**Kick-off: tilting turntable for welding pipe and flanges**

Pipe shops weld flanges and branches all day. They want the work tilted so the seam lies flat, then turned slowly under a still torch. Our customers run these machines themselves and pay for their own repairs, so wearing parts must be stock items that a fitter can change with hand tools. We plan 300 a year, to sell at about €4,500.

**Work**
- 600 kg with the table level. 300 kg at any tilt up to upright, centre of gravity 150 mm from the table face and 150 mm off its axis.
- Pipe from DN 150 to DN 400 (168 to 406 mm outside) must be gripped quickly, up to 100 kg with 100 N m of overhang when tilted. Heavier work is clamped with the shops' own M12 T-bolts to DIN 787.
- A clear way of at least 50 mm through the table's centre, for a purge hose.

**Motion**
- Tilt from level to upright. It is set a few times a shift, must hold anywhere without power, and if worked by hand must need no more than 120 N.
- Endless rotation both ways, 0.2 to 1.8 rpm, holding still when stopped.

**Welding and control**
- Return current of 400 A at 60 % duty and 500 A at 35 %, kept out of the bearings.
- The welder's hands are busy: start by foot, with timed runs and a contact to start the power source.
- Single-phase 230 V, 10 A. An emergency stop beside the controls, and no restart by itself after a stop or mains failure.

**Size**
- Table face no higher than 750 mm when level, for loading by hoist.
- Within 900 by 900 mm in plan at every tilt, without the work.
- No more than 250 kg, and it must not tip when standing unbolted.

Expect spatter, grinding dust and rough handling. Layout, processes and suppliers are open.

The designer's answer:

**What the load does to two axes**

I start with the offset load. With the table upright, 300 kg sitting 150 mm off the axis needs 300 × 9.81 × 0.15 = 441 N m to turn, so I rate rotation at 500 N m. Tilt depends on how far the table face stands from the tilt axis. Bearings, gear and housing put it 138 mm out. The load's centre is then 288 mm out and 150 mm across, a lever of 325 mm at the worst tilt, or 956 N m. With the table's own weight I design for 1,050 N m. At level, 600 kg placed 150 mm off centre gives 883 N m, which is less.

An arm from one side would leave the other side open. But 600 kg placed 150 mm off centre would hang 371 mm from its bearing, putting 2.2 kN m into one column. I hang a housing between two uprights instead. Each trunnion has a 30 mm journal loaded 11 mm from its shoulder. Even 15 kN bends it to only 62 MPa. The bearings are GE 30 spherical plain bearings, which line themselves up in a welded frame and need no grease.

The legs are 50 mm square tube, 686 mm long. Their front ends lie 321 mm ahead of the tilt axis. The load's centre reaches 325 mm at worst, and the machine's own weight easily holds those last 4 mm.

The uprights are 6.35 mm plate with both long edges folded outward. They lean 16° and are cut back nearly 30 mm at the front near the tilt axis, so the upright table clears them by 25 mm. Uncut they would run into it, and a gap of a few millimetres could crush fingers. Two 20 mm tie rods join them near the floor.

**Tilting by hand**

A motor tilting at half a turn a minute would need about 150 W through a worm, plus a drive and limit switches, for a motion used a few times a shift. The price decides against it. A 250 mm handwheel turns a worm through a bought 3:1 planetary reducer.

The worm meshes with a half wheel of 92 teeth to the full circle, so 90° takes 69 turns. At a pitch radius of 115.4 mm the tooth force is 9.1 kN. With friction of 0.13 the worm needs 9.1 kN × 15 mm × tan(4.8° + 7.9°) = 31 N m, against the reducer's 55. That is about 95 N at the handle. The worm's bushes carry 3.9 kN and, with friction of 0.1, add 5 N m, which makes it about 110 N. The 4.8° lead angle locks as long as friction stays above 0.08, and there is no brake. Hammering could let the load sink, so the handwheel shaft needs a hand-released spring brake that holds without that friction. The load then turns this shaft with 9.1 kN × 15 mm × tan 4.8° / 3 = 3.8 N m. The brake's size, and a release that one hand can hold through 69 turns, have yet to be worked out.

The half wheel is sand-cast ductile iron running on a hardened steel worm. Straight gaps would touch the worm at a point, so the 30 gaps that come into mesh are throated to wrap it. Each flank is crowned 0.15 mm, because the thrust twists the right upright. A welded backing plate, 15.88 mm thick, spreads that thrust. The upright's front fold ends 64 mm short of the tilt axis, so I reckon the part above as bare plate, 230 mm wide. The worm pushes it sideways with 31 N m / 15 mm = 2.1 kN, and 6 kN of weight hangs 8 mm off its middle: 2.1 kN × 64 mm + 6 kN × 8 mm = 182 N m, or 118 MPa. It gives 0.3 mm at the bearing, which swivels. That moves the contact on the crowned flanks by about 3 mm, and they have 10 mm to each side. A 20 mm pin in an arc slot stops the tilt at both ends.

**Turning slowly, with a hole through the middle**

A gearhead directly on the spindle would need 500 N m and would block the purge hose. I put the motor to one side and drive a 120-tooth gear with an 18-tooth pinion, module 2.5. Behind the pinion is a 150:1 gearhead on a 250 W, 48 V motor: 1,800 / 150 × 18 / 120 = 1.8 rpm.

At the 4.8 A current limit the motor gives 1.05 N m. The gearhead then gives 118 N m of its rated 130, and the table 755 N m. The rated 500 N m takes 3.2 A. The 1.2 N m motor brake holds 1,200 N m at the table. An encoder keeps the speed when an off-centre load climbs or sinks. A needle bearing in a bridge supports the pinion's free end and relieves the gearhead.

The spindle is a 60 mm bore tube in two 32016 tapered roller bearings, back to back. A slewing ring would do the same job but costs more, and few fitters stock one. At the worst tilt the 300 kg pull on a lever of 353 mm about the lower bearing. Over the 72 mm between bearing centres that puts 14 kN on the upper one, small for bearings whose static rating is well over 100 kN.

**Holding the work and returning the current**

The faceplate is 650 mm across and 18 mm thick, with three short T-slots for M12 bolts. Their heads sink into the underside, so they pass the uprights. On it sits a thin scroll chuck with three stepped jaws that close on 150 to 488 mm. It covers the slots, so heavy work means taking the chuck off first.

A return clamp on the work would wind up its cable. A copper-graphite brush therefore bears on the faceplate's underside, on a holder insulated from the housing. 400 A at 60 % duty is 310 A rms, or 25 A/cm² on its 50 by 25 mm face. Two 35 mm² pigtails take it to the terminal, looped so that the brush can rise 15 mm as it wears.

**Making 300 a year**

At this number I want few dedicated tools. Frame and housing are welded from sawn tube and laser-cut, folded plate, and the housing's end plates are faced and bored after welding. Only the half wheel and the chuck body justify casting patterns. Shafts, trunnions and the bearing sleeve are turned, and bearing blocks and jaws are milled. Both gears are hobbed. Motor, reducer, bearings, bushes, handwheel, timer and switches are catalogue parts.

**Controls, cable and assembly**

The control box hangs outside the left upright on 62 mm standoffs, 25 mm outboard of the faceplate's edge. Standoffs of 41 mm would leave 4 mm there, and fingers could be crushed. One eight-core cable serves motor, brake and encoder. It hangs in a loop that follows the tilt and passes through a grommet in the upright. Nothing electrical turns with the table except the return current's path.

On the box's outboard side the stop button couldn't be seen from straight ahead, so it stands on the front panel, beside the speed knob. It drops a relay that parts the motor from its bridge. Only the reset button pulls that relay in again, and the pedal must then be pressed anew.

The gear is screwed to the spindle and their dowel holes are reamed together. The spindle goes into the housing from above, and its nut sets the preload from below. The housing slides into the left side, then tie rods and right side close the frame. The worm goes in next, and the play in its block screws sets the mesh. Faceplate, chuck and control box come last. The brush, worm and reducer come off without opening the spindle.

**Check against the brief**

- 600 kg level, 300 kg tilted: torques met by calculation. Contact pressure on the half wheel is the weak spot. I estimate 650 to 1,000 MPa through a tooth pitch, at the top of what this iron bears. These teeth hold the load up, so a clear margin is needed, and it is missed. Worm and half wheel must grow: their module, width and diameters have to be worked out again, which may add mass and handle force. To be tested.
- Chuck: range met, 150 to 488 mm. The jaws' full stroke takes 7 turns of the scroll, so gripping quickly is to be tested, as is 100 kg with 100 N m of overhang.
- M12 T-bolts: met, at three places only and with the chuck off.
- Clear way: met, 60 mm.
- Tilt 0 to 90°: met. Holding anywhere: missed without the brake, since hammering could let the load sink. About 110 N at the handle and, with the brake, holding under vibration are to be tested. The larger worm drive has to keep within the 120 N allowed.
- Rotation: 1.8 rpm and holding met. Smooth running at 0.2 rpm, where the motor turns at 200 rpm, is to be tested.
- Return current: heating to be tested. The bearings are bypassed through the insulated holder.
- Foot start, timed runs, power-source contact: met in the circuit, to be tested. The pedal is a bought one, plugged into the box on site.
- 230 V, 10 A: met, with a 350 W supply.
- Stop and restart: met in the circuit, to be tested. The button is on the front panel, among the controls.
- Face height: met, 660 mm.
- Plan: met, 803 by 740 mm, counting the jaws' sweep. The brake will push the handwheel back, for which 160 mm of depth are left.
- Mass: estimated at 205 kg, to be weighed.
- Tipping: met by calculation.
- Stock wearing parts, changed with hand tools: partly missed. Bearings, bushes and reducer are stock, but the bushes and most bearings are press fits, so a hand screw puller that draws them out and in must come with the machine, and has yet to be chosen or drawn. The worm, the half wheel, the gears and the brush with its pigtails are made to order. A brush of catalogue size, with 12.5 cm² of face for the 310 A, has still to be chosen and the holder sized to it. May we stock the worm, half wheel and gears as spares ourselves?
- Spatter, dust and rough handling: missed so far. The rotation gears and spindle bearings are shielded, but the worm and half wheel run open and need a cover. The control box's open vents need a filter that still lets the heat out. Rough handling is to be tested.
- Price: not costed; parts and hours have to be added up against the €4,500 before release. The hand tilt, the folded frame and the stock bearings serve it.

The model that follows doesn't have the tilt brake, the larger worm drive, the catalogue brush, the screw puller and the dust protection yet. These five hold up its release.

design.py (build123d, millimetres) builds the pieces and their assembly, and ends with product, the parts list, where each made piece names the folder of its shop programs. Its other words: bodies: what moves as one, the first standing still; joins: how the copies of a body hold; joints: a tree, each at 0 in the pose drawn; holds_by: the pair that keeps a setting, or hand, or load; stops: copies that meet at the end of a range; couples: gears, screws, belts and cables; springs: their two ends; cables: drawn only; order: each copy with the way it comes from, and how far; show: about six seconds of the product at work; comes_out: pulls right out; carries: the load of its use; yearly: how many are made in a year; spec: the ratings, loads, sizes and flows of such a product; drives: what moves each axis; tools: tool points with their payload; unit: two parts of one bought reducer or screw; tolerances: datums, sizes and fits that matter, by piece. Part 1 of 4:

FILE: design.py
"""Tilting welding positioner, 600 kg, with a three-jaw welding chuck."""
from math import acos, asin, atan2, ceil, cos, degrees, floor, hypot, pi, radians, sin, sqrt, tan

from build123d import *


# ---------------------------------------------------------------- stock and standards
SHEET, GUARD_T, PLATE, PAD_T, LEVER_T, END_T = 1.52, 1.9, 6.35, 7.94, 12.7, 15.88
SHEET_R, PLATE_R = 1.5, 8  # inside bend radii
EDGE_BREAK, BRUSHED_R = 0.5, 0.4  # edges that a hand meets: milled ones, and cut ones of sheet and tube too large to tumble
PITCH = {3: 0.5, 4: 0.7, 5: 0.8, 6: 1, 8: 1.25, 10: 1.5, 12: 1.75}
TAP_DRILL = {4: 3.3, 5: 4.2, 6: 5, 8: 6.8, 10: 8.5, 12: 10.2}
CLEAR = {3: 3.4, 4: 4.5, 5: 5.5, 6: 6.6, 8: 9, 10: 11, 12: 13.5}
COUNTERBORE = {8: 14.5, 10: 17.5}
COUNTERSINK = {6: 13.8}
CAP_HEAD = {4: (7, 3), 5: (8.5, 4), 6: (10, 5), 8: (13, 6), 10: (16, 8), 12: (18, 10)}  # ISO 4762: diameter, key
PAN_HEAD = {3: (5.6, 2.4), 4: (8, 3.1)}  # ISO 7045: diameter, height
WASHER = {5: (5.3, 10, 1), 6: (6.4, 12, 1.6), 8: (8.4, 16, 1.6), 10: (10.5, 20, 2)}  # ISO 7089
CLINCH = {3: (4.2, 6.3, 1.5), 5: (6.4, 8.7, 2)}  # shank, body, height
KEY = 6  # DIN 6885 A, for 22 mm shafts
KEY_SHAFT_D, KEYSEAT_DEPTH, KEYWAY_TO = 22, 3.5, 13.8
DOWEL_D, DOWEL_LENGTH, DOWEL_PRESS, BUSH_PRESS = 10, 50, 0.03, 0.05

# ---------------------------------------------------------------- frame
AXIS_Z = 522
LEG_X, LEG_Y, LEG_LENGTH, LEG_SIDE, LEG_WALL, LEG_R, LEG_MITRE = 275, 22, 686, 50, 3, 4, 40
LEG_TOP = PAD_T + LEG_SIDE
PAD_LENGTH, ANCHOR_D, ANCHOR_INSET = 88, 13, 16
LEAN = 16
UPRIGHT_X = 254  # inner face
UPRIGHT_FRONT, UPRIGHT_REAR, UPRIGHT_LIP = -117, 138, 30  # across the lean, from the tilt axis
FRONT_LIP_TOP, LIP_CORNER, RELIEF = -64, 14, 7
UPRIGHT_TOP, UPRIGHT_SHOULDER, UPRIGHT_NOSE = 70, -54, -93  # lip and nose leave fingers 25 behind the upright table
ROD_D, ROD_YS, ROD_Z = 20, (42, 207), 131
LEVEL_AT = (-76, -25)  # two screws, in upright and housing, that face each other when the table is level
STANDOFF_D = 16
STANDOFFS = [(-55, 447), (90, 447), (20, 283)]

# ---------------------------------------------------------------- tilt bearings
FLANGE_D, FLANGE_T, FLANGE_NOSE_D, FLANGE_NOSE, FLANGE_PCD = 95, 14, 48, 15, 72
JOURNAL_D, SPHERE_D, SPHERE_SEAT_D, SPHERE_INNER, SPHERE_OUTER = 30, 40.7, 47, 22, 18  # ISO 12240-1 GE 30, which lines itself up in the welded frame
FLANGE_PILOT_D, FLANGE_PILOT, FLANGE_BORE = 54, 6, 41
HUB_D, HUB_PCD, HUB_SPIGOT_D, HUB_SPIGOT = 72, 54, 35, 12
SPHERE_X = UPRIGHT_X - FLANGE_T + SPHERE_OUTER / 2
HUB_END_X, CAP_X = SPHERE_X - SPHERE_INNER / 2, UPRIGHT_X + FLANGE_NOSE + 1
CAP_D, CAP_T, CAP_SPIGOT_D, CAP_SPIGOT = 45, 7, 36, CAP_X - HUB_END_X - SPHERE_INNER

# ---------------------------------------------------------------- housing, from the tilt axis
HOUSING_LEFT, HOUSING_RIGHT, HOUSING_DEPTH, HOUSING_TOP, HOUSING_BOTTOM = -220, 190, 328, 59, -46
END_WALL = 15  # the end plates, as faced after welding
ROOM_LEFT, ROOM_RIGHT = HOUSING_LEFT + END_WALL, HOUSING_RIGHT - END_WALL
FLOOR_LEFT, FLOOR_Z = -76, -42
WALL_HOLES_X, WALL_HOLES_SPAN, WALL_HOLES_ZS = 19, 130, (-14, 18)
WALL_HOLES = [(WALL_HOLES_X + side * WALL_HOLES_SPAN / 2, z) for side in (-1, 1) for z in WALL_HOLES_ZS]
TABLE_X = 28
DECK_HOLE_D, DECK_HOLE_AT = 4, (-178, -143)
GUARD_R, GUARD_LOBE_R, GUARD_HEIGHT = 162, 32, 57
PORT_D, PORT_AT = 22, (20, 27)  # the teeth are greased through it; along the guard's rear straight, and up

# ---------------------------------------------------------------- tilt worm
MODULE, BACKLASH = 2.5, 0.1
SECTOR_TEETH, SECTOR_WIDTH, SECTOR_BOSS, SECTOR_BOSS_R, SECTOR_HUB_R, SECTOR_TOP = 92, 38, 8, 104, 50, 4
SECTOR_SCREWS = [(side * y, z) for side in (-1, 1) for y, z in ((56, -30), (92, -14))]
SECTOR_DOWELS = [(side * 76, -34) for side in (-1, 1)]
WORM_D = 30
WORM_ANGLE = degrees(asin(MODULE / WORM_D))
WORM_LEAD = pi * MODULE / cos(radians(WORM_ANGLE))
SECTOR_R = SECTOR_TEETH * WORM_LEAD / (2 * pi)
WORM_X, WORM_DROP = 215, SECTOR_R + WORM_D / 2
SECTOR_TWIST = degrees(tan(radians(WORM_ANGLE)) / SECTOR_R)  # of its teeth, for each mm of their width
WORM_HALF, WORM_RELIEF, WORM_JOURNAL_D, WORM_BUSH_D = 27, 12, 25, 32
WORM_GAP = WORM_LEAD / 2 + BACKLASH  # at the pitch line
SECTOR_SHIFT = 0.9  # modules; beside the throat the gaps run out straight, so much shallower
THROAT_Z, THROAT_HALF, THROAT_CLEARANCE = WORM_X - HOUSING_RIGHT, 10.5, 0.3 * MODULE  # the gaps wrap the worm; the last is the room under its crest
THROAT_CROWN = 0.15  # each flank falls away toward the throat's ends, so that they stay free when the upright gives under load
THROAT_FIRST, THROAT_GAPS = 2, 30  # counted from the front end; the other gaps never come into mesh
BLOCK_FROM, BLOCK_T, BLOCK_HALF, BLOCK_NOSE, BLOCK_CHAMFER, BLOCK_SCREWS = 55, 30, 22, 20, 10, 11  # the housing's end passes the nose at 5
BLOCK_REACH = UPRIGHT_X - WORM_X
THRUST_D, THRUST_T = 42, 8  # AXK 2542 between 81105 washers
WHEEL_AT, WHEEL_HUB, WHEEL_D, WHEEL_KEY = 180, 32, 250, 22
BLOCK_ROWS = [-BLOCK_FROM - BLOCK_T / 2, BLOCK_FROM + BLOCK_T / 2, BLOCK_FROM + 1.5 * BLOCK_T]  # pairs of screws: one in the front block, two in the rear one
BACKING_ENDS, BACKING_WIDTH = (-93, 117), 64  # spreads the worm's thrust into the upright
# A 3:1 planetary reducer on the rear block, between handwheel and worm
REDUCER_RATIO, REDUCER_SIDE, REDUCER_FLANGE, REDUCER_PCD, REDUCER_PILOT_D, REDUCER_PILOT = 3, 64, 8, 70, 50, 3
REDUCER_AT, REDUCER_D, REDUCER_LENGTH, REDUCER_HUB_D, REDUCER_HUB, REDUCER_KEY_AT = BLOCK_FROM + 2 * BLOCK_T, 60, 63, 34, 34, 16

# ---------------------------------------------------------------- tilt stops: a pin in the sector, in an arc slot on the right upright
TILT_RANGE, STOP_R, STOP_D, STOP_LENGTH, STOP_DEPTH, STOP_SLOT = 90, 88, 20, 50, 34, 22
STOP_AT = (0, -STOP_R)
STOP_PLATE_RADII, STOP_PLATE_FRONT, STOP_PLATE_TOP = (56, 118), 20, 10  # front: degrees past the slot

# ---------------------------------------------------------------- rotation drive, from the top of the housing
GEAR_TEETH, PINION_TEETH, GEARHEAD_RATIO = 120, 18, 150
MOTOR_WAY, MOTOR_OFFSET = 162, MODULE * (GEAR_TEETH + PINION_TEETH) / 2
MOTOR_AT = (TABLE_X + MOTOR_OFFSET * cos(radians(MOTOR_WAY)), MOTOR_OFFSET * sin(radians(MOTOR_WAY)))
GEARHEAD_SIDE, GEARHEAD_LENGTH, MOTOR_PCD, MOTOR_PILOT_D = 104, 85, 120, 50
MOTOR_D, MOTOR_END, END_CAP = 98, -215, 42
GLAND_WAY, GLAND_DROP = 228, 23
PINION_Z, PINION_HUB, PINION_WIDTH, PINION_HUB_D, PINION_KEY = 3, 10, 30, 36, 32
PINION_JOURNAL_D, PINION_JOURNAL, PINION_RECESS_D, NEEDLE_D, NEEDLE_T = 35, 14, 29, 42, 12  # HK 3512, the pinion's outer bearing
BRIDGE_Z, BRIDGE_R, BRIDGE_BORE, BRIDGE_EAR_D, BRIDGE_SINK, POST_D = 44, 27, 38, 21, 7.5, 20
BRIDGE_POSTS = [(-11.5, side * 40) for side in (-1, 1)]  # from the pinion, with x away from the spindle
BRAKE_LENGTH = 26
GEAR_Z, GEAR_WIDTH, GEAR_BORE, GEAR_WINDOW_D, GEAR_WINDOW_R = 15, 24, 102, 50, 110
SLEEVE_FLANGE_D, SLEEVE_FLANGE_T, SLEEVE_PCD, SLEEVE_D, SLEEVE_LENGTH = 180, 10, 163, 146, 105
SPOT_D, SPOT_DEPTH = 184, 0.5  # the deck is faced under the sleeve's flange
NIPPLE_WAY, NIPPLE_Z, NIPPLE_THREAD = 215, -55, 8  # between the bearings, toward the housing's open underside
BEARING_BORE, BEARING_D, BEARING_T, CUP_T, CUP_SHOULDER_D = 80, 125, 29, 22, 113  # 32016
UPPER_SEAT, LOWER_SEAT = -33, BEARING_T - SLEEVE_LENGTH  # the nut stands clear of the sleeve, for a hook spanner
SHOULDER_D, GREASE_RING_T = 100, 0.5
DUST_FLANGE_T, DUST_SPIGOT, DUST_PCD, DUST_THREAD, DUST_RECESS_D, DUST_RECESS = 10, 3, 135, 8, 116, 5
NUT_D, NUT_T, NUT_PITCH, NUT_SLOT, NUT_SLOT_DEPTH = 105, 15, 2, 8, 3.5  # KM16
TAB_T, TAB_RING_D, TAB_D, TAB_WIDTH, TAB_DEPTH = 1.8, 95, 112, 9.8, 3.5  # MB16
SPINDLE_BORE, SPINDLE_FLANGE_D, SPINDLE_PCD, SPINDLE_PILOT_D, SPINDLE_PILOT = 60, 160, 132, 90, 14
DOWEL_PROUD, DOWEL_SLIP_D = 8, 10.1  # the pilot enters the faceplate 6 before the dowels do
NUT_Z = LOWER_SEAT - BEARING_T
SPINDLE_END = NUT_Z - NUT_T - 4
TAB_WAY_WIDTH, TAB_WAY_DEPTH, TAB_WAY_LENGTH, TAB_WAY_R = 10.6, 5.5, 21, 3.3
GEAR_SCREW_WAYS, GEAR_DOWEL_WAYS, TABLE_SCREW_WAYS = (60, 120, 240, 300), (0, 180), range(30, 360, 60)

# ---------------------------------------------------------------- faceplate
TABLE_D, TABLE_T, TABLE_Z = 650, 18, 61  # the last is its underside, over the housing
TABLE_RINGS, RING_DEPTH = (220, 270, 305), 1
# DIN 650 T-slots for DIN 787 M12 bolts, whose 8 mm heads sink into the underside and so pass the uprights
SLOT_WIDTH, SLOT_FROM, SLOT_TO, TEE_WIDTH, TEE_DEPTH, TEE_PAST, TEE_R = 14, 226, 256, 23, 9, 13, 5
TABLE_WAY = -142

# ---------------------------------------------------------------- chuck, from the face of the faceplate
CHUCK_D, CHUCK_BORE, CHUCK_BOTTOM, CHUCK_TOP, CHUCK_HUB_D, CHUCK_FOOT = 540, 260, 26, 57, 308, 6
GUIDE_WIDTH, GUIDE_HEIGHT = 80, 6
JAW_WAYS, CHUCK_BOLT_WAYS, RETAINER_SCREW_WAYS = (0, 120, 240), (60, 180, 300), (30, 150, 270)
CHUCK_PCD, CHUCK_BOLT_SINK = 286, 17
RETAINER_D, RETAINER_SINK, RETAINER_TOP = 328, 2, 8
SCROLL_D, SCROLL_BOSS_D, SCROLL_BOTTOM, SCROLL_BOSS_TOP = 410, 380, 2, 27
SCROLL_PITCH, SCROLL_RIB, SCROLL_START_R, SCROLL_SWEEP = 12.7, 6, 158, 1230
SCROLL_WAY = 28  # from the first jaw
TOOTH_Z, TOOTH_HEIGHT, TOOTH_T, TOOTH_R = 36, 4.5, 6.3, 120
SCROLL_FLOOR, SCROLL_TOP, RECESS_TOP, SLOT_FLOOR = TOOTH_Z - 0.3, TOOTH_Z + TOOTH_HEIGHT - 0.3, TOOTH_Z + TOOTH_HEIGHT - 0.1, TOOTH_Z - 0.5
JAW_WIDTH, JAW_LENGTH, JAW_LOW, JAW_TALL, JAW_STEP, JAW_BEVEL, JAW_AT, JAW_TRAVEL = 28, 115, 73, 112, 36, 7, 165, 90
TONGUE_Z, TONGUE_T, TONGUE_DEPTH, JAW_PLAY = 46, 7, 4, 0.1
GRIP_GROOVE, GRIP_DEPTH, GRIP_PITCH = 2, 1, 4  # serrations of the gripping faces
GRIP_GROOVES = [(x, z) for x, low, high in ((0, CHUCK_TOP + GUIDE_HEIGHT + 1, JAW_LOW), (JAW_LENGTH - JAW_STEP, JAW_LOW + 3, JAW_TALL)) for z in range(low, high - GRIP_PITCH, GRIP_PITCH)]
LEVER_WIDTH, LEVER_FROM, LEVER_TO, LEVER_SCREW_R, LEVER_SCREW_Y = 38, 166, 308, 178, 10

# ---------------------------------------------------------------- welding return, on the rear wall
INSULATOR_SIZE, INSULATOR_Z, INSULATOR_CORNER = (156, 130, 16), 38, 38
BRUSH_WIDTH, BRUSH_T, BRUSH_LENGTH = 50, 25, 50
HOLDER_WIDTH, HOLDER_T, HOLDER_BOTTOM, HOLDER_TOP, HOLDER_FLOOR = 76, 31, 13, 103, 40
HOLDER_SCREWS = [(side * 31.5, z) for side in (-1, 1) for z in (22, 90)]
TERMINAL_Z, WINDOW_X, WINDOW_Z, WINDOW_WIDTH = 24, 16, 78, 12  # two windows, open to the holder's mouth, in which the pigtails rise with the brush
LUG_WIDTH, LUG_T, LUG_DROP, LUG_BARREL_D, LUG_HEIGHT = 24, 4.5, 24, 16.5, 26  # tubular lug for 70 mm2, angled 90 degrees
SPRING_D, SPRING_WIRE, SPRING_COILS, SPRING_SEAT, SPRING_FREE = 16, 1.4, 9, 4, 68  # 36 N on a new brush, 18 N after 15 of wear
BRUSH_Z = HOUSING_TOP + TABLE_Z - BRUSH_LENGTH
SPRING_LENGTH = BRUSH_Z - HOLDER_FLOOR + 2 * SPRING_SEAT
PIGTAIL_D, PIGTAIL_Z = 8, BRUSH_Z + 10  # 35 mm2 each

# ---------------------------------------------------------------- control box, from its front right bottom corner
BOX_AT = (-322, -140, 231)  # 25 outboard of the faceplate, for fingers
BOX_WIDTH, BOX_DEPTH, BOX_HEIGHT, BOX_LIP, VISOR = 124.5, 290, 247.5, 16, 12
FOLD = SHEET_R + SHEET
BOX_MIDDLE, PANEL_PITCH = -BOX_WIDTH / 2, 34
LEFT_X, RIGHT_X, TOP_ROW, SECOND_ROW = BOX_MIDDLE - PANEL_PITCH, BOX_MIDDLE + PANEL_PITCH, 215, 167
LAMP_AT, RESET_AT, KNOB_AT, TIMER_AT = (LEFT_X, TOP_ROW), (BOX_MIDDLE, TOP_ROW), (RIGHT_X, 121), (BOX_MIDDLE, 44)
POWER_AT, MODE_AT, LINK_AT, REVERSE_AT = (RIGHT_X, TOP_ROW), (LEFT_X, SECOND_ROW), (BOX_MIDDLE, SECOND_ROW), (RIGHT_X, SECOND_ROW)
PANEL_HOLE, POT_HOLE, TIMER_HOLE = 12.4, 9.4, 45  # the last is the DIN cut-out for a 48 mm timer
SOCKETS = [(x, 30) for x in (RIGHT_X, BOX_MIDDLE, LEFT_X)]  # motor, pedal, welder
INLET_AT = (-80, 105)
# The stop button stands on a yellow disc beside the knob, on the side away from the table
BUTTON_AT, DISC_D, DISC_T = (LEFT_X, 121), 50, 1.5
SOCKET_HOLE, STOP_BUTTON_HOLE, INLET_HOLE, INLET_SCREWS = 16.4, 22.4, (28, 34), 42
TOP_SCREWS = [(-9, BOX_DEPTH / 2 + side * 104) for side in (-1, 1)]
SIDE_SCREWS = [(y, z) for y in (10, BOX_DEPTH - 10) for z in (20, BOX_HEIGHT - 20)]
VENT_SIZE, VENT_ROWS = (70, 4), [44 + 16 * k for k in range(12)]
VENTS = [(BOX_DEPTH / 2 + side * 50, z) for side in (-1, 1) for z in VENT_ROWS]
HANDLE_LENGTH, HANDLE_WIDTH, HANDLE_HEIGHT, HANDLE_SEAT = 148, 26, 40, 10
HANDLE_SCREWS = [(BOX_MIDDLE, BOX_DEPTH / 2 + side * 60) for side in (-1, 1)]
SUPPLY_SIZE, SUPPLY_AT, SUPPLY_SCREWS = (220, 62, 31), (148, 93), 150
BOARD_SIZE, BOARD_T, BOARD_AT, BOARD_LIFT, BOARD_HOLES = (170, 76), 1.6, (150, 168), 8, (81, 34)
RESISTOR_AT, RESISTOR_SIZE, RESISTOR_FEET = (-58, 150), (15, 50, 16), (21.4, 39.7)  # takes what a sinking load feeds back
EARTH_AT, COVER_EARTH_AT = (-95, 215), (150, 30)
# Headers of the speed board: place of pin 1, JST series, pins. Neighbours whose leads would do harm if swapped differ in series or pins
HEADER_PITCH = {"NV": 5, "VH": 3.96, "XA": 2.5, "XH": 2.5, "PH": 2}
HEADERS = {"supply": (-73.2, 31, "NV", 2), "resistor": (-55, 31, "VH", 2), "motor": (-16, 31, "VH", 2), "encoder": (9, 32, "XH", 6), "lamp": (29, 32, "XH", 2),
           "mode": (39, 32, "PH", 2), "direction": (49, 32, "XH", 3), "speed": (62, 32, "PH", 3), "welder": (-72, -32, "XH", 2), "link": (-48, -32, "XH", 2),
           "stop": (-36, -32, "XA", 2), "pedal": (-24, -32, "XH", 3), "reset": (9, -32, "XH", 2), "timer": (21, -32, "XH", 4)}

UP, DOWN = (Align.CENTER, Align.CENTER, Align.MIN), (Align.CENTER, Align.CENTER, Align.MAX)


# ================================================================ sketches and features
def polar(r, angle):
    return r * cos(radians(angle)), r * sin(radians(angle))


def ring_of(pcd, ways):
    return [polar(pcd / 2, way) for way in ways]


def square_of(pcd):
    return ring_of(pcd, range(45, 360, 90))


def leaning(across, along):
    """A place on an upright, from the tilt axis: across its lean to the rear, and up along it."""
    c, s = polar(1, LEAN)
    return across * c - along * s, across * s + along * c


def chamfered(outline):
    """The corners of an outline; a third number at a corner is its chamfer."""
    corners = []
    for k, (x, y, *size) in enumerate(outline):
        for nx, ny, *_ in (outline[k - 1], outline[(k + 1) % len(outline)]) if size else ():
            share = size[0] / hypot(nx - x, ny - y)
            corners.append((x + (nx - x) * share, y + (ny - y) * share))
        corners += [] if size else [(x, y)]
    return corners


def profile(outline, plane=Plane.XZ):
    """A sketch through the corners of an outline; on XZ they are radius and height."""
    with BuildSketch(plane) as sketch:
        with BuildLine():
            Polyline(chamfered(outline), close=True)
        make_face()
    return sketch.sketch


def bend_section(plane, radius, thickness, reach):
    """A 90 degree bend and its flange. The sheet comes along x to the origin, lies above y = 0, and turns up until y = reach."""
    outer = radius + thickness
    with BuildSketch(plane) as sketch:
        with Locations((0, outer)):
            Circle(outer)
            Circle(radius, mode=Mode.SUBTRACT)
        Rectangle(outer, outer, align=Align.MIN, mode=Mode.INTERSECT)
        if reach > outer:
            with Locations((radius, outer)):
                Rectangle(thickness, reach - outer, align=Align.MIN)
    return sketch.sketch


def bore(d, depth):
    Cylinder(d / 2, depth, align=DOWN, mode=Mode.SUBTRACT)


def tapped(d, depth):
    """A blind thread, drilled three pitches deeper."""
    bore(d, depth)
    bore(TAP_DRILL[d], depth + 3 * PITCH[d])


def counterbored(d, sink, depth):
    bore(COUNTERBORE[d], sink)
    bore(CLEAR[d], depth)


def countersunk(d, depth):
    Cone(0, COUNTERSINK[d] / 2, COUNTERSINK[d] / 2, align=DOWN, mode=Mode.SUBTRACT)
    bore(CLEAR[d], depth)


def seated(d, depth, lead=0.5):
    """A bore with a lead-in."""
    bore(d, depth)
    Cone(d / 2, d / 2 + lead, lead, align=DOWN, mode=Mode.SUBTRACT)


def round_cut_edges(part, radius=BRUSHED_R, shortest=14):
    """Rounds the outline and the openings of a piece of sheet or tube, as the brush leaves them; round holes keep their edges."""
    normals = {}
    for face in part.faces():
        for edge in face.edges():
            if edge.length > shortest and not edge.is_closed:
                normals.setdefault(edge, []).append(face.normal_at(edge @ 0.5))
    fillet([edge for edge, both in normals.items() if both[0].dot(both[-1]) < 0.9], radius)


def at_height(z, points):
    return [Location((x, y, z)) for x, y in points]


def from_below(z, points):
    return [Location((x, y, z), (180, 0, 0)) for x, y in points]


def gear_face(teeth, helix=0, only=None, shift=0):
    """Involute teeth of 20 degrees, with a tooth centred on +x; "only" numbers the teeth of a part wheel, and "shift" moves flanks and roots outward."""
    pitch_r = MODULE * teeth / (2 * cos(radians(helix)))
    pressure = atan2(tan(radians(20)), cos(radians(helix)))
    base_r, root_r, tip_r = pitch_r * cos(pressure), pitch_r - (1.25 - shift) * MODULE, pitch_r + MODULE
    involute = lambda a: tan(a) - a
    half = lambda r: degrees((pi / 2 + 2 * shift * tan(radians(20))) / teeth - BACKLASH / (2 * pitch_r) + involute(pressure) - involute(acos(min(base_r / r, 1))))
    start = max(base_r, root_r)
    radii = [start + (tip_r - start) * share for share in (0, 0.4, 1)]
    edges = []
    for k in only or range(teeth):
        way, step = 360 * k / teeth, 360 / teeth
        for side in (-1, 1):
            edges.append(Edge.make_three_point_arc(*(polar(r, way + side * half(r)) for r in radii)))
            if start > root_r:
                edges.append(Edge.make_line(polar(root_r, way + side * half(start)), polar(start, way + side * half(start))))
        edges.append(Edge.make_three_point_arc(*(polar(tip_r, way + side * half(tip_r)) for side in (-1, 0, 1))))
        edges.append(Edge.make_three_point_arc(*(polar(root_r, way + a) for a in (half(start), step / 2, step - half(start)))))
    if only:
        ends = [polar(root_r, 360 * k / teeth - half(start)) for k in (only[0], only[-1] + 1)]
        edges.append(Edge.make_line(*ends))
    return Face(Wire(edges))


def keyseat(z, length):
    with BuildSketch(Plane.YZ.offset(KEY_SHAFT_D / 2 - KEYSEAT_DEPTH)) as sketch:
        with Locations((0, z)):
            SlotOverall(length, KEY, rotation=90)
    extrude(sketch.sketch, KEY, mode=Mode.SUBTRACT)


def keyway(length):
    Box(KEYWAY_TO, KEY, length, align=(Align.MIN, Align.CENTER, Align.MIN), mode=Mode.SUBTRACT)


# ================================================================ frame
ANCHOR_Y = LEG_LENGTH / 2 - ANCHOR_INSET


def make_leg():
    with BuildPart() as leg:
        with BuildSketch(Plane.XZ):
            RectangleRounded(LEG_SIDE, LEG_SIDE, LEG_R)
            RectangleRounded(LEG_SIDE - 2 * LEG_WALL, LEG_SIDE - 2 * LEG_WALL, LEG_R - LEG_WALL, mode=Mode.SUBTRACT)
        extrude(amount=LEG_LENGTH / 2, both=True)
        with BuildSketch(Plane.YZ):
            Trapezoid(LEG_LENGTH, LEG_SIDE, LEG_MITRE)
        extrude(amount=LEG_SIDE, both=True, mode=Mode.INTERSECT)
        with Locations(from_below(-LEG_SIDE / 2, [(0, -ANCHOR_Y), (0, ANCHOR_Y)])):
            bore(ANCHOR_D, LEG_WALL)
        round_cut_edges(leg.part, BRUSHED_R / 2)
    return leg.part


def make_foot_pad():
    with BuildPart() as pad:
        with BuildSketch():
            RectangleRounded(LEG_SIDE, PAD_LENGTH, 2)
            with Locations((0, ANCHOR_INSET - PAD_LENGTH / 2)):
                Circle(ANCHOR_D / 2, mode=Mode.SUBTRACT)
        extrude(amount=PAD_T)
    return pad.part


PLATE_FOLD = PLATE_R + PLATE
WEB_FRONT, WEB_REAR = UPRIGHT_FRONT + PLATE_FOLD, UPRIGHT_REAR - PLATE_FOLD
ROD_HOLES = [(y, ROD_Z - AXIS_Z) for y in ROD_YS]
BACKING_HOLES = [(across, side * BLOCK_SCREWS) for across in BLOCK_ROWS for side in (-1, 1)]
BLOCK_HOLES = [leaning(across, along - WORM_DROP) for across, along in BACKING_HOLES]
STANDOFF_HOLES = [(y, z - AXIS_Z) for y, z in STANDOFFS]
LEVEL_HOLES = [(-LEVEL_AT[0], LEVEL_AT[1])]
GROMMET_AT, GROMMET_HOLE = (178, 162 - AXIS_Z), 22  # passes the motor's plug


def along_to(across, z):
    """How far up the lean a line of the upright reaches the height z over the tilt axis."""
    return (z - across * sin(radians(LEAN))) / cos(radians(LEAN))


# Each lip: its bend's start across the lean, and its lower and upper end along it
LIPS = [(WEB_FRONT, along_to(UPRIGHT_FRONT, LEG_TOP - AXIS_Z), FRONT_LIP_TOP),
        (WEB_REAR, along_to(WEB_REAR, LEG_TOP - AXIS_Z), along_to(WEB_REAR, UPRIGHT_TOP))]


def upright_web(side):
    """The flat middle of an upright with its holes; side is 1 on the right and -1 on the left."""
    nose = [(UPRIGHT_NOSE, -2), (UPRIGHT_SHOULDER, UPRIGHT_TOP)]
    corners = [leaning(WEB_FRONT, along_to(WEB_FRONT, LEG_TOP - AXIS_Z)), leaning(WEB_FRONT, FRONT_LIP_TOP),
               leaning(WEB_FRONT, FRONT_LIP_TOP + RELIEF), leaning(UPRIGHT_FRONT + 4, FRONT_LIP_TOP + RELIEF), *nose,
               leaning(WEB_REAR, LIPS[1][2]), leaning(WEB_REAR, LIPS[1][1])]
    holes = [(CLEAR[8], square_of(FLANGE_PCD)), (CLEAR[10], ROD_HOLES)]
    if side > 0:
        holes += [(CLEAR[12], BLOCK_HOLES)]
    else:
        holes += [(CLEAR[6], STANDOFF_HOLES), (GROMMET_HOLE, [GROMMET_AT])]
    with BuildSketch() as web:
        with BuildLine():
            Polyline([(side * y, z) for y, z in corners[::-side]], close=True)
        make_face()
        fillet([web.vertices().sort_by_distance((side * y, z, 0))[0] for y, z in nose], LIP_CORNER)
        y, z = leaning(WEB_FRONT, FRONT_LIP_TOP + RELIEF / 2)
        with Locations((side * y, z)):
            Circle(RELIEF / 2, mode=Mode.SUBTRACT)
        for d, places in holes:
            with Locations([(side * y, z) for y, z in places]):
                Circle(d / 2, mode=Mode.SUBTRACT)
    return web.sketch


def make_upright(side):
    with BuildPart() as upright:
        extrude(upright_web(side), PLATE, dir=(0, 0, 1))
        along = Vector(side * leaning(0, 1)[0], leaning(0, 1)[1])
        for (across, low, high), way in zip(LIPS, (-1, 1)):
            y, z = leaning(across, low)
            out = Vector(side * leaning(way, 0)[0], leaning(way, 0)[1])
            plane = Plane((side * y, z, 0), x_dir=out, z_dir=out.cross(Vector(0, 0, 1)))
            extrude(bend_section(plane, PLATE_R, PLATE, UPRIGHT_LIP), high - low, dir=along)
            tip = plane.origin + along * (high - low) + out * (PLATE_R + PLATE / 2) + Vector(0, 0, UPRIGHT_LIP)
            fillet(upright.edges().sort_by_distance(tip)[0], LIP_CORNER)
        with Locations((0, 0, PLATE)):
            bore(FLANGE_PILOT_D, PLATE)
        if side < 0:
            with Locations(at_height(PLATE, LEVEL_HOLES)):
                bore(8, PLATE)
        round_cut_edges(upright.part)
    return upright.part


def make_left_upright():
    return make_upright(-1)


def make_right_upright():
    return make_upright(1)


def rod_outline(d, length):
    return [(0, 0), (d / 2, 0, 0.5), (d / 2, length, 0.5), (0, length)]


def make_tapped_rod(d, length, thread, depth):
    with BuildPart() as rod:
        revolve(profile(rod_outline(d, length)), Axis.Z)
        with Locations(at_height(length, [(0, 0)]) + from_below(0, [(0, 0)])):
            tapped(thread, depth)
    return rod.part


TIE_ROD = (ROD_D, 2 * UPRIGHT_X, 10, 21)
BOX_STANDOFF = (STANDOFF_D, -BOX_AT[0] - UPRIGHT_X - PLATE, 6, 12)


def make_tie_rod():
    return make_tapped_rod(*TIE_ROD)


def make_standoff():
    return make_tapped_rod(*BOX_STANDOFF)


def stop_plate_sketch():
    """Across and along the lean, from the tilt axis."""
    (inner, outer), level = STOP_PLATE_RADII, -90 - LEAN
    front = level - STOP_PLATE_FRONT
    outer_top, inner_top = (polar(r, degrees(asin(STOP_PLATE_TOP / r))) for r in (outer, inner))
    play = degrees((STOP_SLOT - STOP_D) / 2 / STOP_R)
    with BuildSketch() as sketch:
        with BuildLine():
            Line(polar(inner, front), polar(outer, front))
            ThreePointArc(polar(outer, front), (0, -outer), outer_top)
            Line(outer_top, inner_top)
            ThreePointArc(inner_top, (0, -inner), polar(inner, front))
        make_face()
        fillet(sketch.vertices(), 4)
        with BuildLine(mode=Mode.PRIVATE):
            track = CenterArc((0, 0), STOP_R, level + play, TILT_RANGE - 2 * play)
        SlotArc(track, STOP_SLOT, mode=Mode.SUBTRACT)
    return sketch.sketch


def make_stop_plate():
    with BuildPart() as plate:
        extrude(stop_plate_sketch(), END_T)
    return plate.part


def backing_sketch():
    with BuildSketch() as sketch:
        front, rear = BACKING_ENDS
        with Locations(((front + rear) / 2, 0)):
            RectangleRounded(rear - front, BACKING_WIDTH, 8)
        with Locations(BACKING_HOLES):
            Circle(CLEAR[12] / 2, mode=Mode.SUBTRACT)
    return sketch.sketch


def make_backing_plate():
    with BuildPart() as plate:
        extrude(backing_sketch(), END_T)
    return plate.part


# ================================================================ tilt axis
SPHERE_SEAT_R, SPHERE_SHOULDER = SPHERE_SEAT_D / 2 - 0.012, SPHERE_OUTER - FLANGE_T  # M7
TRUNNION_FLANGE = [(SPHERE_SEAT_R, -FLANGE_T, 0.5), (FLANGE_D / 2, -FLANGE_T, 1.5), (FLANGE_D / 2, 0, 0.5), (FLANGE_PILOT_D / 2 - 0.03, 0),
                   (FLANGE_PILOT_D / 2 - 0.03, FLANGE_PILOT, 0.5), (FLANGE_NOSE_D / 2, FLANGE_PILOT), (FLANGE_NOSE_D / 2, FLANGE_NOSE, 1),
                   (FLANGE_BORE / 2, FLANGE_NOSE, 0.5), (FLANGE_BORE / 2, SPHERE_SHOULDER), (SPHERE_SEAT_R, SPHERE_SHOULDER)]


def make_trunnion_flange():
    with BuildPart() as flange:
        revolve(profile(TRUNNION_FLANGE), Axis.Z)
        with Locations(square_of(FLANGE_PCD)):
            bore(8, FLANGE_T)
    return flange.part


LEFT_HUB, RIGHT_HUB, JOURNAL = HUB_END_X + HOUSING_LEFT, HUB_END_X - HOUSING_RIGHT, SPHERE_INNER - 0.5  # the cap clamps the inner ring
HUB_SINK, CAP_THREAD = 9, 17


def trunnion_outline(hub):
    spigot, journal, rim = HUB_SPIGOT_D / 2 - 0.02, JOURNAL_D / 2 - 0.01, HUB_D / 2 - 0.03
    return [(0, -HUB_SPIGOT), (spigot, -HUB_SPIGOT, 1), (spigot, 0), (rim, 0, 0.5), (rim, hub, 1), (journal, hub), (journal, hub + JOURNAL, 1), (0, hub + JOURNAL)]


def make_trunnion(hub):
    with BuildPart() as trunnion:
        revolve(profile(trunnion_outline(hub)), Axis.Z)
        with Locations(at_height(hub, square_of(HUB_PCD))):
            counterbored(8, HUB_SINK, hub)
        with Locations((0, 0, hub + JOURNAL)):
            tapped(8, CAP_THREAD)
    return trunnion.part


def make_left_trunnion():
    return make_trunnion(LEFT_HUB)


def make_right_trunnion():
    return make_trunnion(RIGHT_HUB)


TRUNNION_CAP = [(CLEAR[8] / 2, -CAP_SPIGOT), (CAP_SPIGOT_D / 2, -CAP_SPIGOT, 0.5), (CAP_SPIGOT_D / 2, 0), (CAP_D / 2, 0, 0.5), (CAP_D / 2, CAP_T, 1), (CLEAR[8] / 2, CAP_T)]


def make_trunnion_cap():
    with BuildPart() as cap:
        revolve(profile(TRUNNION_CAP), Axis.Z)
    return cap.part


def sector_blank(rim_r):
    """The half wheel and the ring round the trunnion."""
    with BuildSketch() as blank:
        Circle(rim_r)
        with Locations((0, SECTOR_TOP)):
            Rectangle(3 * rim_r, rim_r, align=(Align.CENTER, Align.MIN), mode=Mode.SUBTRACT)
        Circle(SECTOR_HUB_R)
        fillet(blank.vertices().filter_by(lambda v: abs(v.X) < SECTOR_HUB_R + 1), 12)
    return blank.sketch


SECTOR_T, SECTOR_SINK, SECTOR_DOWEL_DEPTH = SECTOR_BOSS + SECTOR_WIDTH, 20, 13
WORM_TIP_R, WORM_ROOT_R = WORM_D / 2 + MODULE, WORM_D / 2 - 1.25 * MODULE
SECTOR_STEP = 360 / SECTOR_TEETH
THROAT_START = (THROAT_FIRST - 0.5) * SECTOR_STEP - 180 + (THROAT_Z - SECTOR_BOSS - SECTOR_WIDTH / 2) * SECTOR_TWIST


def throat_flank(side, reach, z, half=WORM_GAP / 2):
    """The point of a gap on +x that the worm's flank touches, "reach" from the worm's axis toward the wheel and z beside it; "half" is half the gap at the pitch line."""
    r, rise, flank = hypot(reach, z), WORM_LEAD / (2 * pi), tan(radians(20))
    along = side * (half + THROAT_CROWN * (z / THROAT_HALF) ** 2 - (r - WORM_D / 2) * flank) + rise * atan2(z, reach)
    slope = side * flank * reach / r + rise * z / r ** 2
    touch = (reach - WORM_D / 2) / slope  # along the worm, where the flank's normal meets the pitch line
    return Vector(WORM_DROP - reach, touch).rotate(Axis.Z, degrees((along - touch) / SECTOR_R))


def throat_section(z):
    """A gap of the worm wheel with its round root, z beside the worm's axis."""
    crest, bottom = (sqrt(r ** 2 - z ** 2) for r in (WORM_TIP_R, WORM_TIP_R + THROAT_CLEARANCE))
    with BuildSketch(Plane.XY.offset(THROAT_Z + z)) as section:
        with BuildLine():
            near, far = [ThreePointArc(*(throat_flank(side, reach, z) for reach in (crest, (crest + WORM_ROOT_R) / 2, WORM_ROOT_R))) for side in (-1, 1)]
            ThreePointArc(near @ 0, (WORM_DROP - bottom, WORM_LEAD * atan2(z, bottom) / (2 * pi)), far @ 0)
            Line(near @ 1, far @ 1)
        make_face()
    return section.sketch


def make_tilt_sector():
    """A throated worm wheel of pearlitic ductile iron: each crowned flank bears on the worm along the middle of a line."""
    twist = SECTOR_WIDTH * SECTOR_TWIST
    teeth = Location((0, 0, SECTOR_BOSS), (0, 0, -twist / 2)) * gear_face(SECTOR_TEETH, WORM_ANGLE, range(-SECTOR_TEETH // 2 - 1, 2), SECTOR_SHIFT)
    with BuildPart() as throat:
        loft([throat_section(THROAT_HALF * k / 4) for k in range(-4, 5)])
    with BuildPart() as sector:
        add(Solid.extrude_linear_with_rotation(teeth, (0, 0, SECTOR_BOSS), (0, 0, SECTOR_WIDTH), twist))
        split(bisect_by=Plane.XZ.offset(-SECTOR_TOP))
        extrude(sector_blank(SECTOR_BOSS_R), SECTOR_T)
        with Locations(from_below(0, [(0, 0)])):
            seated(HUB_D, SECTOR_T)
        with Locations(at_height(SECTOR_T, SECTOR_SCREWS)):
            counterbored(10, SECTOR_SINK, SECTOR_T)
        with Locations(at_height(SECTOR_T, SECTOR_DOWELS)):
            bore(DOWEL_D, SECTOR_T)
        with Locations(at_height(SECTOR_T, [STOP_AT])):
            seated(STOP_D - DOWEL_PRESS, STOP_DEPTH)
            bore(STOP_D - 0.5, STOP_DEPTH + 0.7)
        with PolarLocations(0, THROAT_GAPS, THROAT_START, THROAT_GAPS * SECTOR_STEP):
            add(throat.part, mode=Mode.SUBTRACT)
    return sector.part


WORM_COLLAR, WORM_FRONT, WORM_REAR = BLOCK_FROM - THRUST_T - 0.05, -BLOCK_FROM - BLOCK_T, REDUCER_AT + REDUCER_HUB - 4
WORM_JOURNAL_R, WORM_SEAT_R, WORM_NECK_R = WORM_JOURNAL_D / 2 - 0.03, KEY_SHAFT_D / 2 - 0.01, 11.5
WORM_SHAFT = [(0, WORM_FRONT), (WORM_JOURNAL_R, WORM_FRONT, 1), (WORM_JOURNAL_R, -WORM_COLLAR), (WORM_TIP_R, -WORM_COLLAR, 0.5),
              (WORM_TIP_R, WORM_COLLAR, 0.5), (WORM_JOURNAL_R, WORM_COLLAR), (WORM_JOURNAL_R, 2 - WORM_FRONT), (WORM_SEAT_R, 6 - WORM_FRONT),
              (WORM_SEAT_R, WORM_REAR, 1), (0, WORM_REAR)]
CENTRE_D = 5


def make_worm_shaft():
    flank = lambda r: WORM_GAP / 2 + (r - WORM_D / 2) * tan(radians(20))
    groove = [(r, side * flank(r)) for r, side in ((WORM_ROOT_R, -1), (WORM_TIP_R + 0.5, -1), (WORM_TIP_R + 0.5, 1), (WORM_ROOT_R, 1))]
    turn = Solid.sweep(profile(groove).face(), Wire([Edge.make_helix(WORM_LEAD, WORM_LEAD, WORM_D / 2)]), is_frenet=True)
    with BuildPart() as worm:
        revolve(profile(WORM_SHAFT), Axis.Z)
        with Locations([(0, 0, k * WORM_LEAD) for k in range(-4, 4)]):
            add(turn, mode=Mode.SUBTRACT)
        for side in (-1, 1):
            near, far = side * WORM_HALF, side * (WORM_HALF + WORM_RELIEF)
            revolve(profile([(WORM_NECK_R, near), (WORM_D, near), (WORM_D, far), (WORM_NECK_R, far)]), Axis.Z, mode=Mode.SUBTRACT)
        keyseat(REDUCER_AT + REDUCER_KEY_AT, WHEEL_KEY)
        with Locations(at_height(WORM_REAR, [(0, 0)]) + from_below(WORM_FRONT, [(0, 0)])):
            Cone(0, CENTRE_D / 2, CENTRE_D / 2 / tan(radians(30)), align=DOWN, mode=Mode.SUBTRACT)
    return worm.part


def block_outline(nose=BLOCK_NOSE, half=BLOCK_HALF, corner=BLOCK_CHAMFER, foot=BLOCK_REACH):
    return profile([(-nose, -half, corner), (foot, -half), (foot, half), (-nose, half, corner)], Plane.XY)


BLOCK_THREAD, REDUCER_THREAD, REDUCER_SEAT = 16, 10, REDUCER_PILOT + 1.5
REDUCER_PAD = (REDUCER_SIDE / 2, REDUCER_SIDE / 2, 4)


def block_screws(rows):
    return [(side * BLOCK_SCREWS, (row + 0.5) * BLOCK_T) for row in range(rows) for side in (-1, 1)]


def make_worm_block():
    with BuildPart() as block:
        extrude(block_outline(), BLOCK_T)
        with Locations((0, 0, BLOCK_T)):
            seated(WORM_BUSH_D, BLOCK_T)
        with Locations(Plane.YZ.offset(BLOCK_REACH)):
            with Locations(block_screws(1)):
                tapped(12, BLOCK_THREAD)
    return block.part


def make_reducer_block():
    """The worm's rear bearing and the seat of the reducer."""
    with BuildPart() as block:
        extrude(block_outline(), BLOCK_T)
        extrude(Pos(0, 0, BLOCK_T) * block_outline(*REDUCER_PAD), BLOCK_T)
        with Locations(from_below(0, [(0, 0)])):
            seated(WORM_BUSH_D, 2 * BLOCK_T)
        with Locations((0, 0, 2 * BLOCK_T)):
            seated(REDUCER_PILOT_D, REDUCER_SEAT)
            with Locations(square_of(REDUCER_PCD)):
                tapped(5, REDUCER_THREAD)
        with Locations(Plane.YZ.offset(BLOCK_REACH)):
            with Locations(block_screws(2)):
                tapped(12, BLOCK_THREAD)
    return block.part


# ================================================================ housing
def housing_section(plane=Plane.XY, inset=PLATE):
    with BuildSketch(plane) as section:
        with Locations((0, HOUSING_BOTTOM)):
            Rectangle(HOUSING_DEPTH - 2 * inset, HOUSING_TOP - HOUSING_BOTTOM - inset, align=(Align.CENTER, Align.MIN))
        fillet(section.vertices().group_by(Axis.Y)[-1], PLATE_FOLD - inset)
    return section.sketch


MOTOR_HOLES = [(MOTOR_AT[0] + x, MOTOR_AT[1] + y) for x, y in square_of(MOTOR_PCD)]
POST_HOLES = [tuple((Pos(*MOTOR_AT) * Rot(Z=MOTOR_WAY) * Pos(*at)).position)[:2] for at in BRIDGE_POSTS]
SLEEVE_SCREWS = ring_of(SLEEVE_PCD, range(30, 360, 60))
SLEEVE_HOLES = [(TABLE_X + x, y) for x, y in SLEEVE_SCREWS]
DUST_SCREWS = ring_of(DUST_PCD, range(0, 360, 120))


def make_housing_channel():
    with BuildPart() as channel:
        end = Plane.YZ.offset(HOUSING_LEFT)
        extrude(housing_section(end, 0), HOUSING_RIGHT - HOUSING_LEFT)
        extrude(housing_section(end), HOUSING_RIGHT - HOUSING_LEFT, mode=Mode.SUBTRACT)
        with Locations(at_height(HOUSING_TOP, [(TABLE_X, 0)])):
            bore(SPOT_D, SPOT_DEPTH)
            with Locations((0, 0, -SPOT_DEPTH)):
                seated(SLEEVE_D, PLATE, 0.8)
        for d, places in ((MOTOR_PILOT_D, [MOTOR_AT]), (CLEAR[8], MOTOR_HOLES), (8, POST_HOLES), (6, SLEEVE_HOLES), (DECK_HOLE_D, [DECK_HOLE_AT])):
            with Locations(at_height(HOUSING_TOP, places)):
                bore(d, PLATE)
        with BuildSketch(Plane.XZ):
            with Locations(WALL_HOLES):
                Circle(3)
        extrude(amount=HOUSING_DEPTH, both=True, mode=Mode.SUBTRACT)
        round_cut_edges(channel.part)
    return channel.part


def make_end_plate(holes):
    with BuildPart() as plate:
        extrude(housing_section(), END_WALL)
        inner, outer = plate.edges().filter_by(Axis.X).group_by(Axis.Y)[0].sort_by(Axis.Z)
        fillet(inner, BRUSHED_R)
        chamfer(plate.edges().sort_by_distance(outer.center())[0], EDGE_BREAK)
        with Locations((0, 0, END_WALL)):
            seated(HUB_SPIGOT_D, END_WALL, 0.8)
        for d, places in ((8, square_of(HUB_PCD)), *holes):
            with Locations(at_height(END_WALL, places)):
                bore(d, END_WALL)
    return plate.part


def make_left_end_plate():
    return make_end_plate([(8, LEVEL_HOLES)])


def make_right_end_plate():
    return make_end_plate([(10, SECTOR_SCREWS), (DOWEL_D - DOWEL_PRESS, SECTOR_DOWELS)])


FLOOR_VENTS = [(TABLE_X + x, y) for x, y in square_of(230)]

def floor_sketch():
    with BuildSketch() as sketch:
        with Locations((FLOOR_LEFT, 0)):
            Rectangle(ROOM_RIGHT - FLOOR_LEFT, HOUSING_DEPTH - 2 * PLATE, align=(Align.MIN, Align.CENTER))
        with Locations(FLOOR_VENTS):
            Circle(4.5, mode=Mode.SUBTRACT)
    return sketch.sketch


def make_housing_floor():
    with BuildPart() as plate:
        extrude(floor_sketch(), PLATE)
        with Locations((TABLE_X, 0, PLATE)):
            bore(SLEEVE_D, PLATE)
    return plate.part


GUARD_ANGLE = degrees(acos((GUARD_R - GUARD_LOBE_R) / MOTOR_OFFSET))  # from the pinion's side to where the straights begin
PORT = Rot(Z=-GUARD_ANGLE) * Pos(GUARD_R - GUARD_T, *PORT_AT) * Rot(Y=90)


def make_gear_guard():
    with BuildPart() as guard:
        with BuildSketch():
            for inset, mode in ((0, Mode.ADD), (GUARD_T, Mode.SUBTRACT)):
                big, small = GUARD_R - inset, GUARD_LOBE_R - inset
                lobe = lambda angle: Vector(MOTOR_OFFSET, 0) + Vector(polar(small, angle))
                with BuildLine():
                    ThreePointArc(polar(big, GUARD_ANGLE), (-big, 0), polar(big, -GUARD_ANGLE))
                    Line(polar(big, -GUARD_ANGLE), lobe(-GUARD_ANGLE))
                    ThreePointArc(lobe(-GUARD_ANGLE), lobe(0), lobe(GUARD_ANGLE))
                    Line(lobe(GUARD_ANGLE), polar(big, GUARD_ANGLE))
                make_face(mode=mode)
        extrude(amount=GUARD_HEIGHT)
        with Locations(PORT):
            Cylinder(PORT_D / 2, 4 * GUARD_T, mode=Mode.SUBTRACT)
    return guard.part


# ================================================================ rotation axis
CUP_SEAT_R, CONE_SEAT_R = BEARING_D / 2 - 0.015, BEARING_BORE / 2 + 0.012  # N7 and m5
BEARING_SLEEVE = [(CUP_SEAT_R, SLEEVE_FLANGE_T, 0.8), (CUP_SEAT_R, UPPER_SEAT), (CUP_SHOULDER_D / 2, UPPER_SEAT), (CUP_SHOULDER_D / 2, LOWER_SEAT),
                  (CUP_SEAT_R, LOWER_SEAT), (CUP_SEAT_R, -SLEEVE_LENGTH, 0.8), (SLEEVE_D / 2 - 0.04, -SLEEVE_LENGTH, 1.5),
                  (SLEEVE_D / 2 - 0.04, -SPOT_DEPTH), (SLEEVE_FLANGE_D / 2, -SPOT_DEPTH, 0.5), (SLEEVE_FLANGE_D / 2, SLEEVE_FLANGE_T, 0.5)]
NIPPLE, SLEEVE_WALL = Rot(Z=NIPPLE_WAY) * Pos(SLEEVE_D / 2, 0, NIPPLE_Z) * Rot(Y=90), (SLEEVE_D - CUP_SHOULDER_D) / 2


def make_bearing_sleeve():
    with BuildPart() as sleeve:
        revolve(profile(BEARING_SLEEVE), Axis.Z)
        with Locations(at_height(SLEEVE_FLANGE_T, SLEEVE_SCREWS)):
            countersunk(6, SLEEVE_FLANGE_T + SPOT_DEPTH)
        with Locations(NIPPLE):
            bore(6, NIPPLE_THREAD)
            bore(TAP_DRILL[6], SLEEVE_WALL + 1)
        with Locations(from_below(-SLEEVE_LENGTH, DUST_SCREWS)):
            tapped(4, DUST_THREAD)
    return sleeve.part


DUST_RING = [(NUT_D / 2 + 0.5, -DUST_FLANGE_T), (SLEEVE_D / 2, -DUST_FLANGE_T, 0.5), (SLEEVE_D / 2, 0), (CUP_SEAT_R - 0.1, 0),
             (CUP_SEAT_R - 0.1, DUST_SPIGOT, 1), (DUST_RECESS_D / 2, DUST_SPIGOT), (DUST_RECESS_D / 2, -DUST_RECESS), (NUT_D / 2 + 0.5, -DUST_RECESS)]


def make_dust_ring():
    with BuildPart() as ring:
        revolve(profile(DUST_RING), Axis.Z)
        with Locations(from_below(-DUST_FLANGE_T, DUST_SCREWS)):
            bore(CLEAR[4], DUST_FLANGE_T)
    return ring.part


GEAR_TOP, CONE_Z = GEAR_Z + GEAR_WIDTH, UPPER_SEAT + BEARING_T
SHOULDER_Z = CONE_Z + GREASE_RING_T
SPINDLE = [(SPINDLE_BORE / 2, SPINDLE_END, 1), (BEARING_BORE / 2, SPINDLE_END, 1.5), (BEARING_BORE / 2, UPPER_SEAT - 4),
           (CONE_SEAT_R, UPPER_SEAT), (CONE_SEAT_R, SHOULDER_Z), (SHOULDER_D / 2 - 1, SHOULDER_Z), (SHOULDER_D / 2, SHOULDER_Z + 1),
           (SHOULDER_D / 2, GEAR_Z - 3), (GEAR_BORE / 2 - 0.02, GEAR_Z - 1), (GEAR_BORE / 2 - 0.02, GEAR_TOP),
           (SPINDLE_FLANGE_D / 2, GEAR_TOP, 0.5), (SPINDLE_FLANGE_D / 2, TABLE_Z, 0.5), (SPINDLE_PILOT_D / 2 - 0.03, TABLE_Z),
           (SPINDLE_PILOT_D / 2 - 0.03, TABLE_Z + SPINDLE_PILOT, 1), (SPINDLE_BORE / 2, TABLE_Z + SPINDLE_PILOT, 1)]
THREAD_RELIEF, RELIEF_D, GEAR_SINK = (NUT_Z + 2, NUT_Z + 6), 77, 11
GEAR_SCREWS, GEAR_DOWELS, TABLE_SCREWS = (ring_of(SPINDLE_PCD, ways) for ways in (GEAR_SCREW_WAYS, GEAR_DOWEL_WAYS, TABLE_SCREW_WAYS))


def tab_way_sketch(z=0):
    """The groove for the lock washer's inner tab."""
    with BuildSketch(Plane.XY.offset(z)) as sketch:
        with Locations((BEARING_BORE / 2, 0)):
            RectangleRounded(2 * TAB_WAY_DEPTH, TAB_WAY_WIDTH, TAB_WAY_R)
    return sketch.sketch


def make_spindle():
    with BuildPart() as spindle:
        revolve(profile(SPINDLE), Axis.Z)
        low, high = THREAD_RELIEF
        revolve(profile([(RELIEF_D / 2, low), (BEARING_BORE, low), (BEARING_BORE, high), (RELIEF_D / 2, high)]), Axis.Z, mode=Mode.SUBTRACT)
        with Locations(at_height(TABLE_Z, GEAR_SCREWS)):
            counterbored(10, GEAR_SINK, TABLE_Z - GEAR_TOP)
        for d, places in ((10, TABLE_SCREWS), (DOWEL_D - DOWEL_PRESS, GEAR_DOWELS)):
            with Locations(at_height(TABLE_Z, places)):
                bore(d, TABLE_Z - GEAR_TOP)
        extrude(tab_way_sketch(SPINDLE_END), TAB_WAY_LENGTH, mode=Mode.SUBTRACT)
    return spindle.part


GEAR_TIP_R, PINION_TIP_R = MODULE * (GEAR_TEETH / 2 + 1), MODULE * (PINION_TEETH / 2 + 1)
MAIN_GEAR = [(GEAR_BORE / 2, 0, 1), (GEAR_TIP_R, 0), (GEAR_TIP_R, GEAR_WIDTH), (GEAR_BORE / 2, GEAR_WIDTH, 1)]
GEAR_WINDOWS = ring_of(2 * GEAR_WINDOW_R, range(0, 360, 45))


def make_main_gear():
    with BuildPart() as gear:
        holes = holes_sketch(Plane.XY, [(GEAR_BORE, [(0, 0)]), (GEAR_WINDOW_D, GEAR_WINDOWS), (10, GEAR_SCREWS), (DOWEL_D - DOWEL_PRESS, GEAR_DOWELS)])
        extrude(gear_face(GEAR_TEETH) - holes, GEAR_WIDTH, dir=(0, 0, 1))
        with Locations(at_height(GEAR_WIDTH, [(0, 0)]) + from_below(0, [(0, 0)])):
            Cone(GEAR_BORE / 2, GEAR_BORE / 2 + 1, 1, align=DOWN, mode=Mode.SUBTRACT)
    return gear.part


PINION_LENGTH = PINION_HUB + PINION_WIDTH
PINION_TOP, PINION_JOURNAL_R = PINION_LENGTH + PINION_JOURNAL, PINION_JOURNAL_D / 2 - 0.015


def make_pinion():
    with BuildPart() as pinion:
        extrude(Location((0, 0, PINION_HUB)) * gear_face(PINION_TEETH), PINION_WIDTH, dir=(0, 0, 1))
        Cylinder(PINION_HUB_D / 2, PINION_HUB, align=UP)
        journal = [(PINION_RECESS_D / 2, PINION_LENGTH), (PINION_JOURNAL_R, PINION_LENGTH), (PINION_JOURNAL_R, PINION_TOP, 0.8), (PINION_RECESS_D / 2, PINION_TOP)]
        revolve(profile(journal), Axis.Z)
        with Locations(from_below(0, [(0, 0)])):
            seated(KEY_SHAFT_D, PINION_LENGTH)
        keyway(PINION_LENGTH)
    return pinion.part


NEEDLE_SEAT_D, NEEDLE_FREE_D = NEEDLE_D - 0.025, NEEDLE_D + 0.03  # N6; the drawn cup is oversize until its seat sizes it


def bridge_sketch():
    (x, y), _ = BRIDGE_POSTS
    with BuildSketch() as sketch:
        Circle(BRIDGE_R)
        with Locations((x, 0)):
            SlotCenterToCenter(2 * abs(y), BRIDGE_EAR_D, rotation=90)
        fillet(sketch.vertices().filter_by(lambda v: abs(hypot(v.X, v.Y) - BRIDGE_R) < 0.01 and abs(v.Y) > 1), 6)
        Circle(BRIDGE_BORE / 2, mode=Mode.SUBTRACT)
    return sketch.sketch


def make_pinion_bridge():
    """It centres itself on the pinion before its screws are tightened."""
    with BuildPart() as bridge:
        extrude(bridge_sketch(), LEVER_T)
        with Locations((0, 0, LEVER_T)):
            seated(NEEDLE_SEAT_D, NEEDLE_T)
            with Locations(BRIDGE_POSTS):
                counterbored(8, BRIDGE_SINK, LEVER_T)
    return bridge.part


BRIDGE_POST = [(CLEAR[8] / 2, 0), (POST_D / 2, 0, 0.3), (POST_D / 2, BRIDGE_Z, 0.3), (CLEAR[8] / 2, BRIDGE_Z)]


def make_bridge_post():
    with BuildPart() as post:
        revolve(profile(BRIDGE_POST), Axis.Z)
    return post.part


CHUCK_BOLTS, RETAINER_SCREWS = ring_of(CHUCK_PCD, CHUCK_BOLT_WAYS), ring_of(CHUCK_PCD, RETAINER_SCREW_WAYS)
TABLE_SINK = 12.5


def table_slots():
    with BuildSketch() as slots:
        with PolarLocations((SLOT_FROM + SLOT_TO) / 2, 3):
            SlotCenterToCenter(SLOT_TO - SLOT_FROM, SLOT_WIDTH)
    return slots.sketch


def tee_sketch():
    """The room for a bolt's head under one slot."""
    with BuildSketch() as sketch:
        with Locations(((SLOT_FROM + SLOT_TO) / 2, 0)):
            RectangleRounded(SLOT_TO - SLOT_FROM + 2 * TEE_PAST, TEE_WIDTH, TEE_R)
    return sketch.sketch
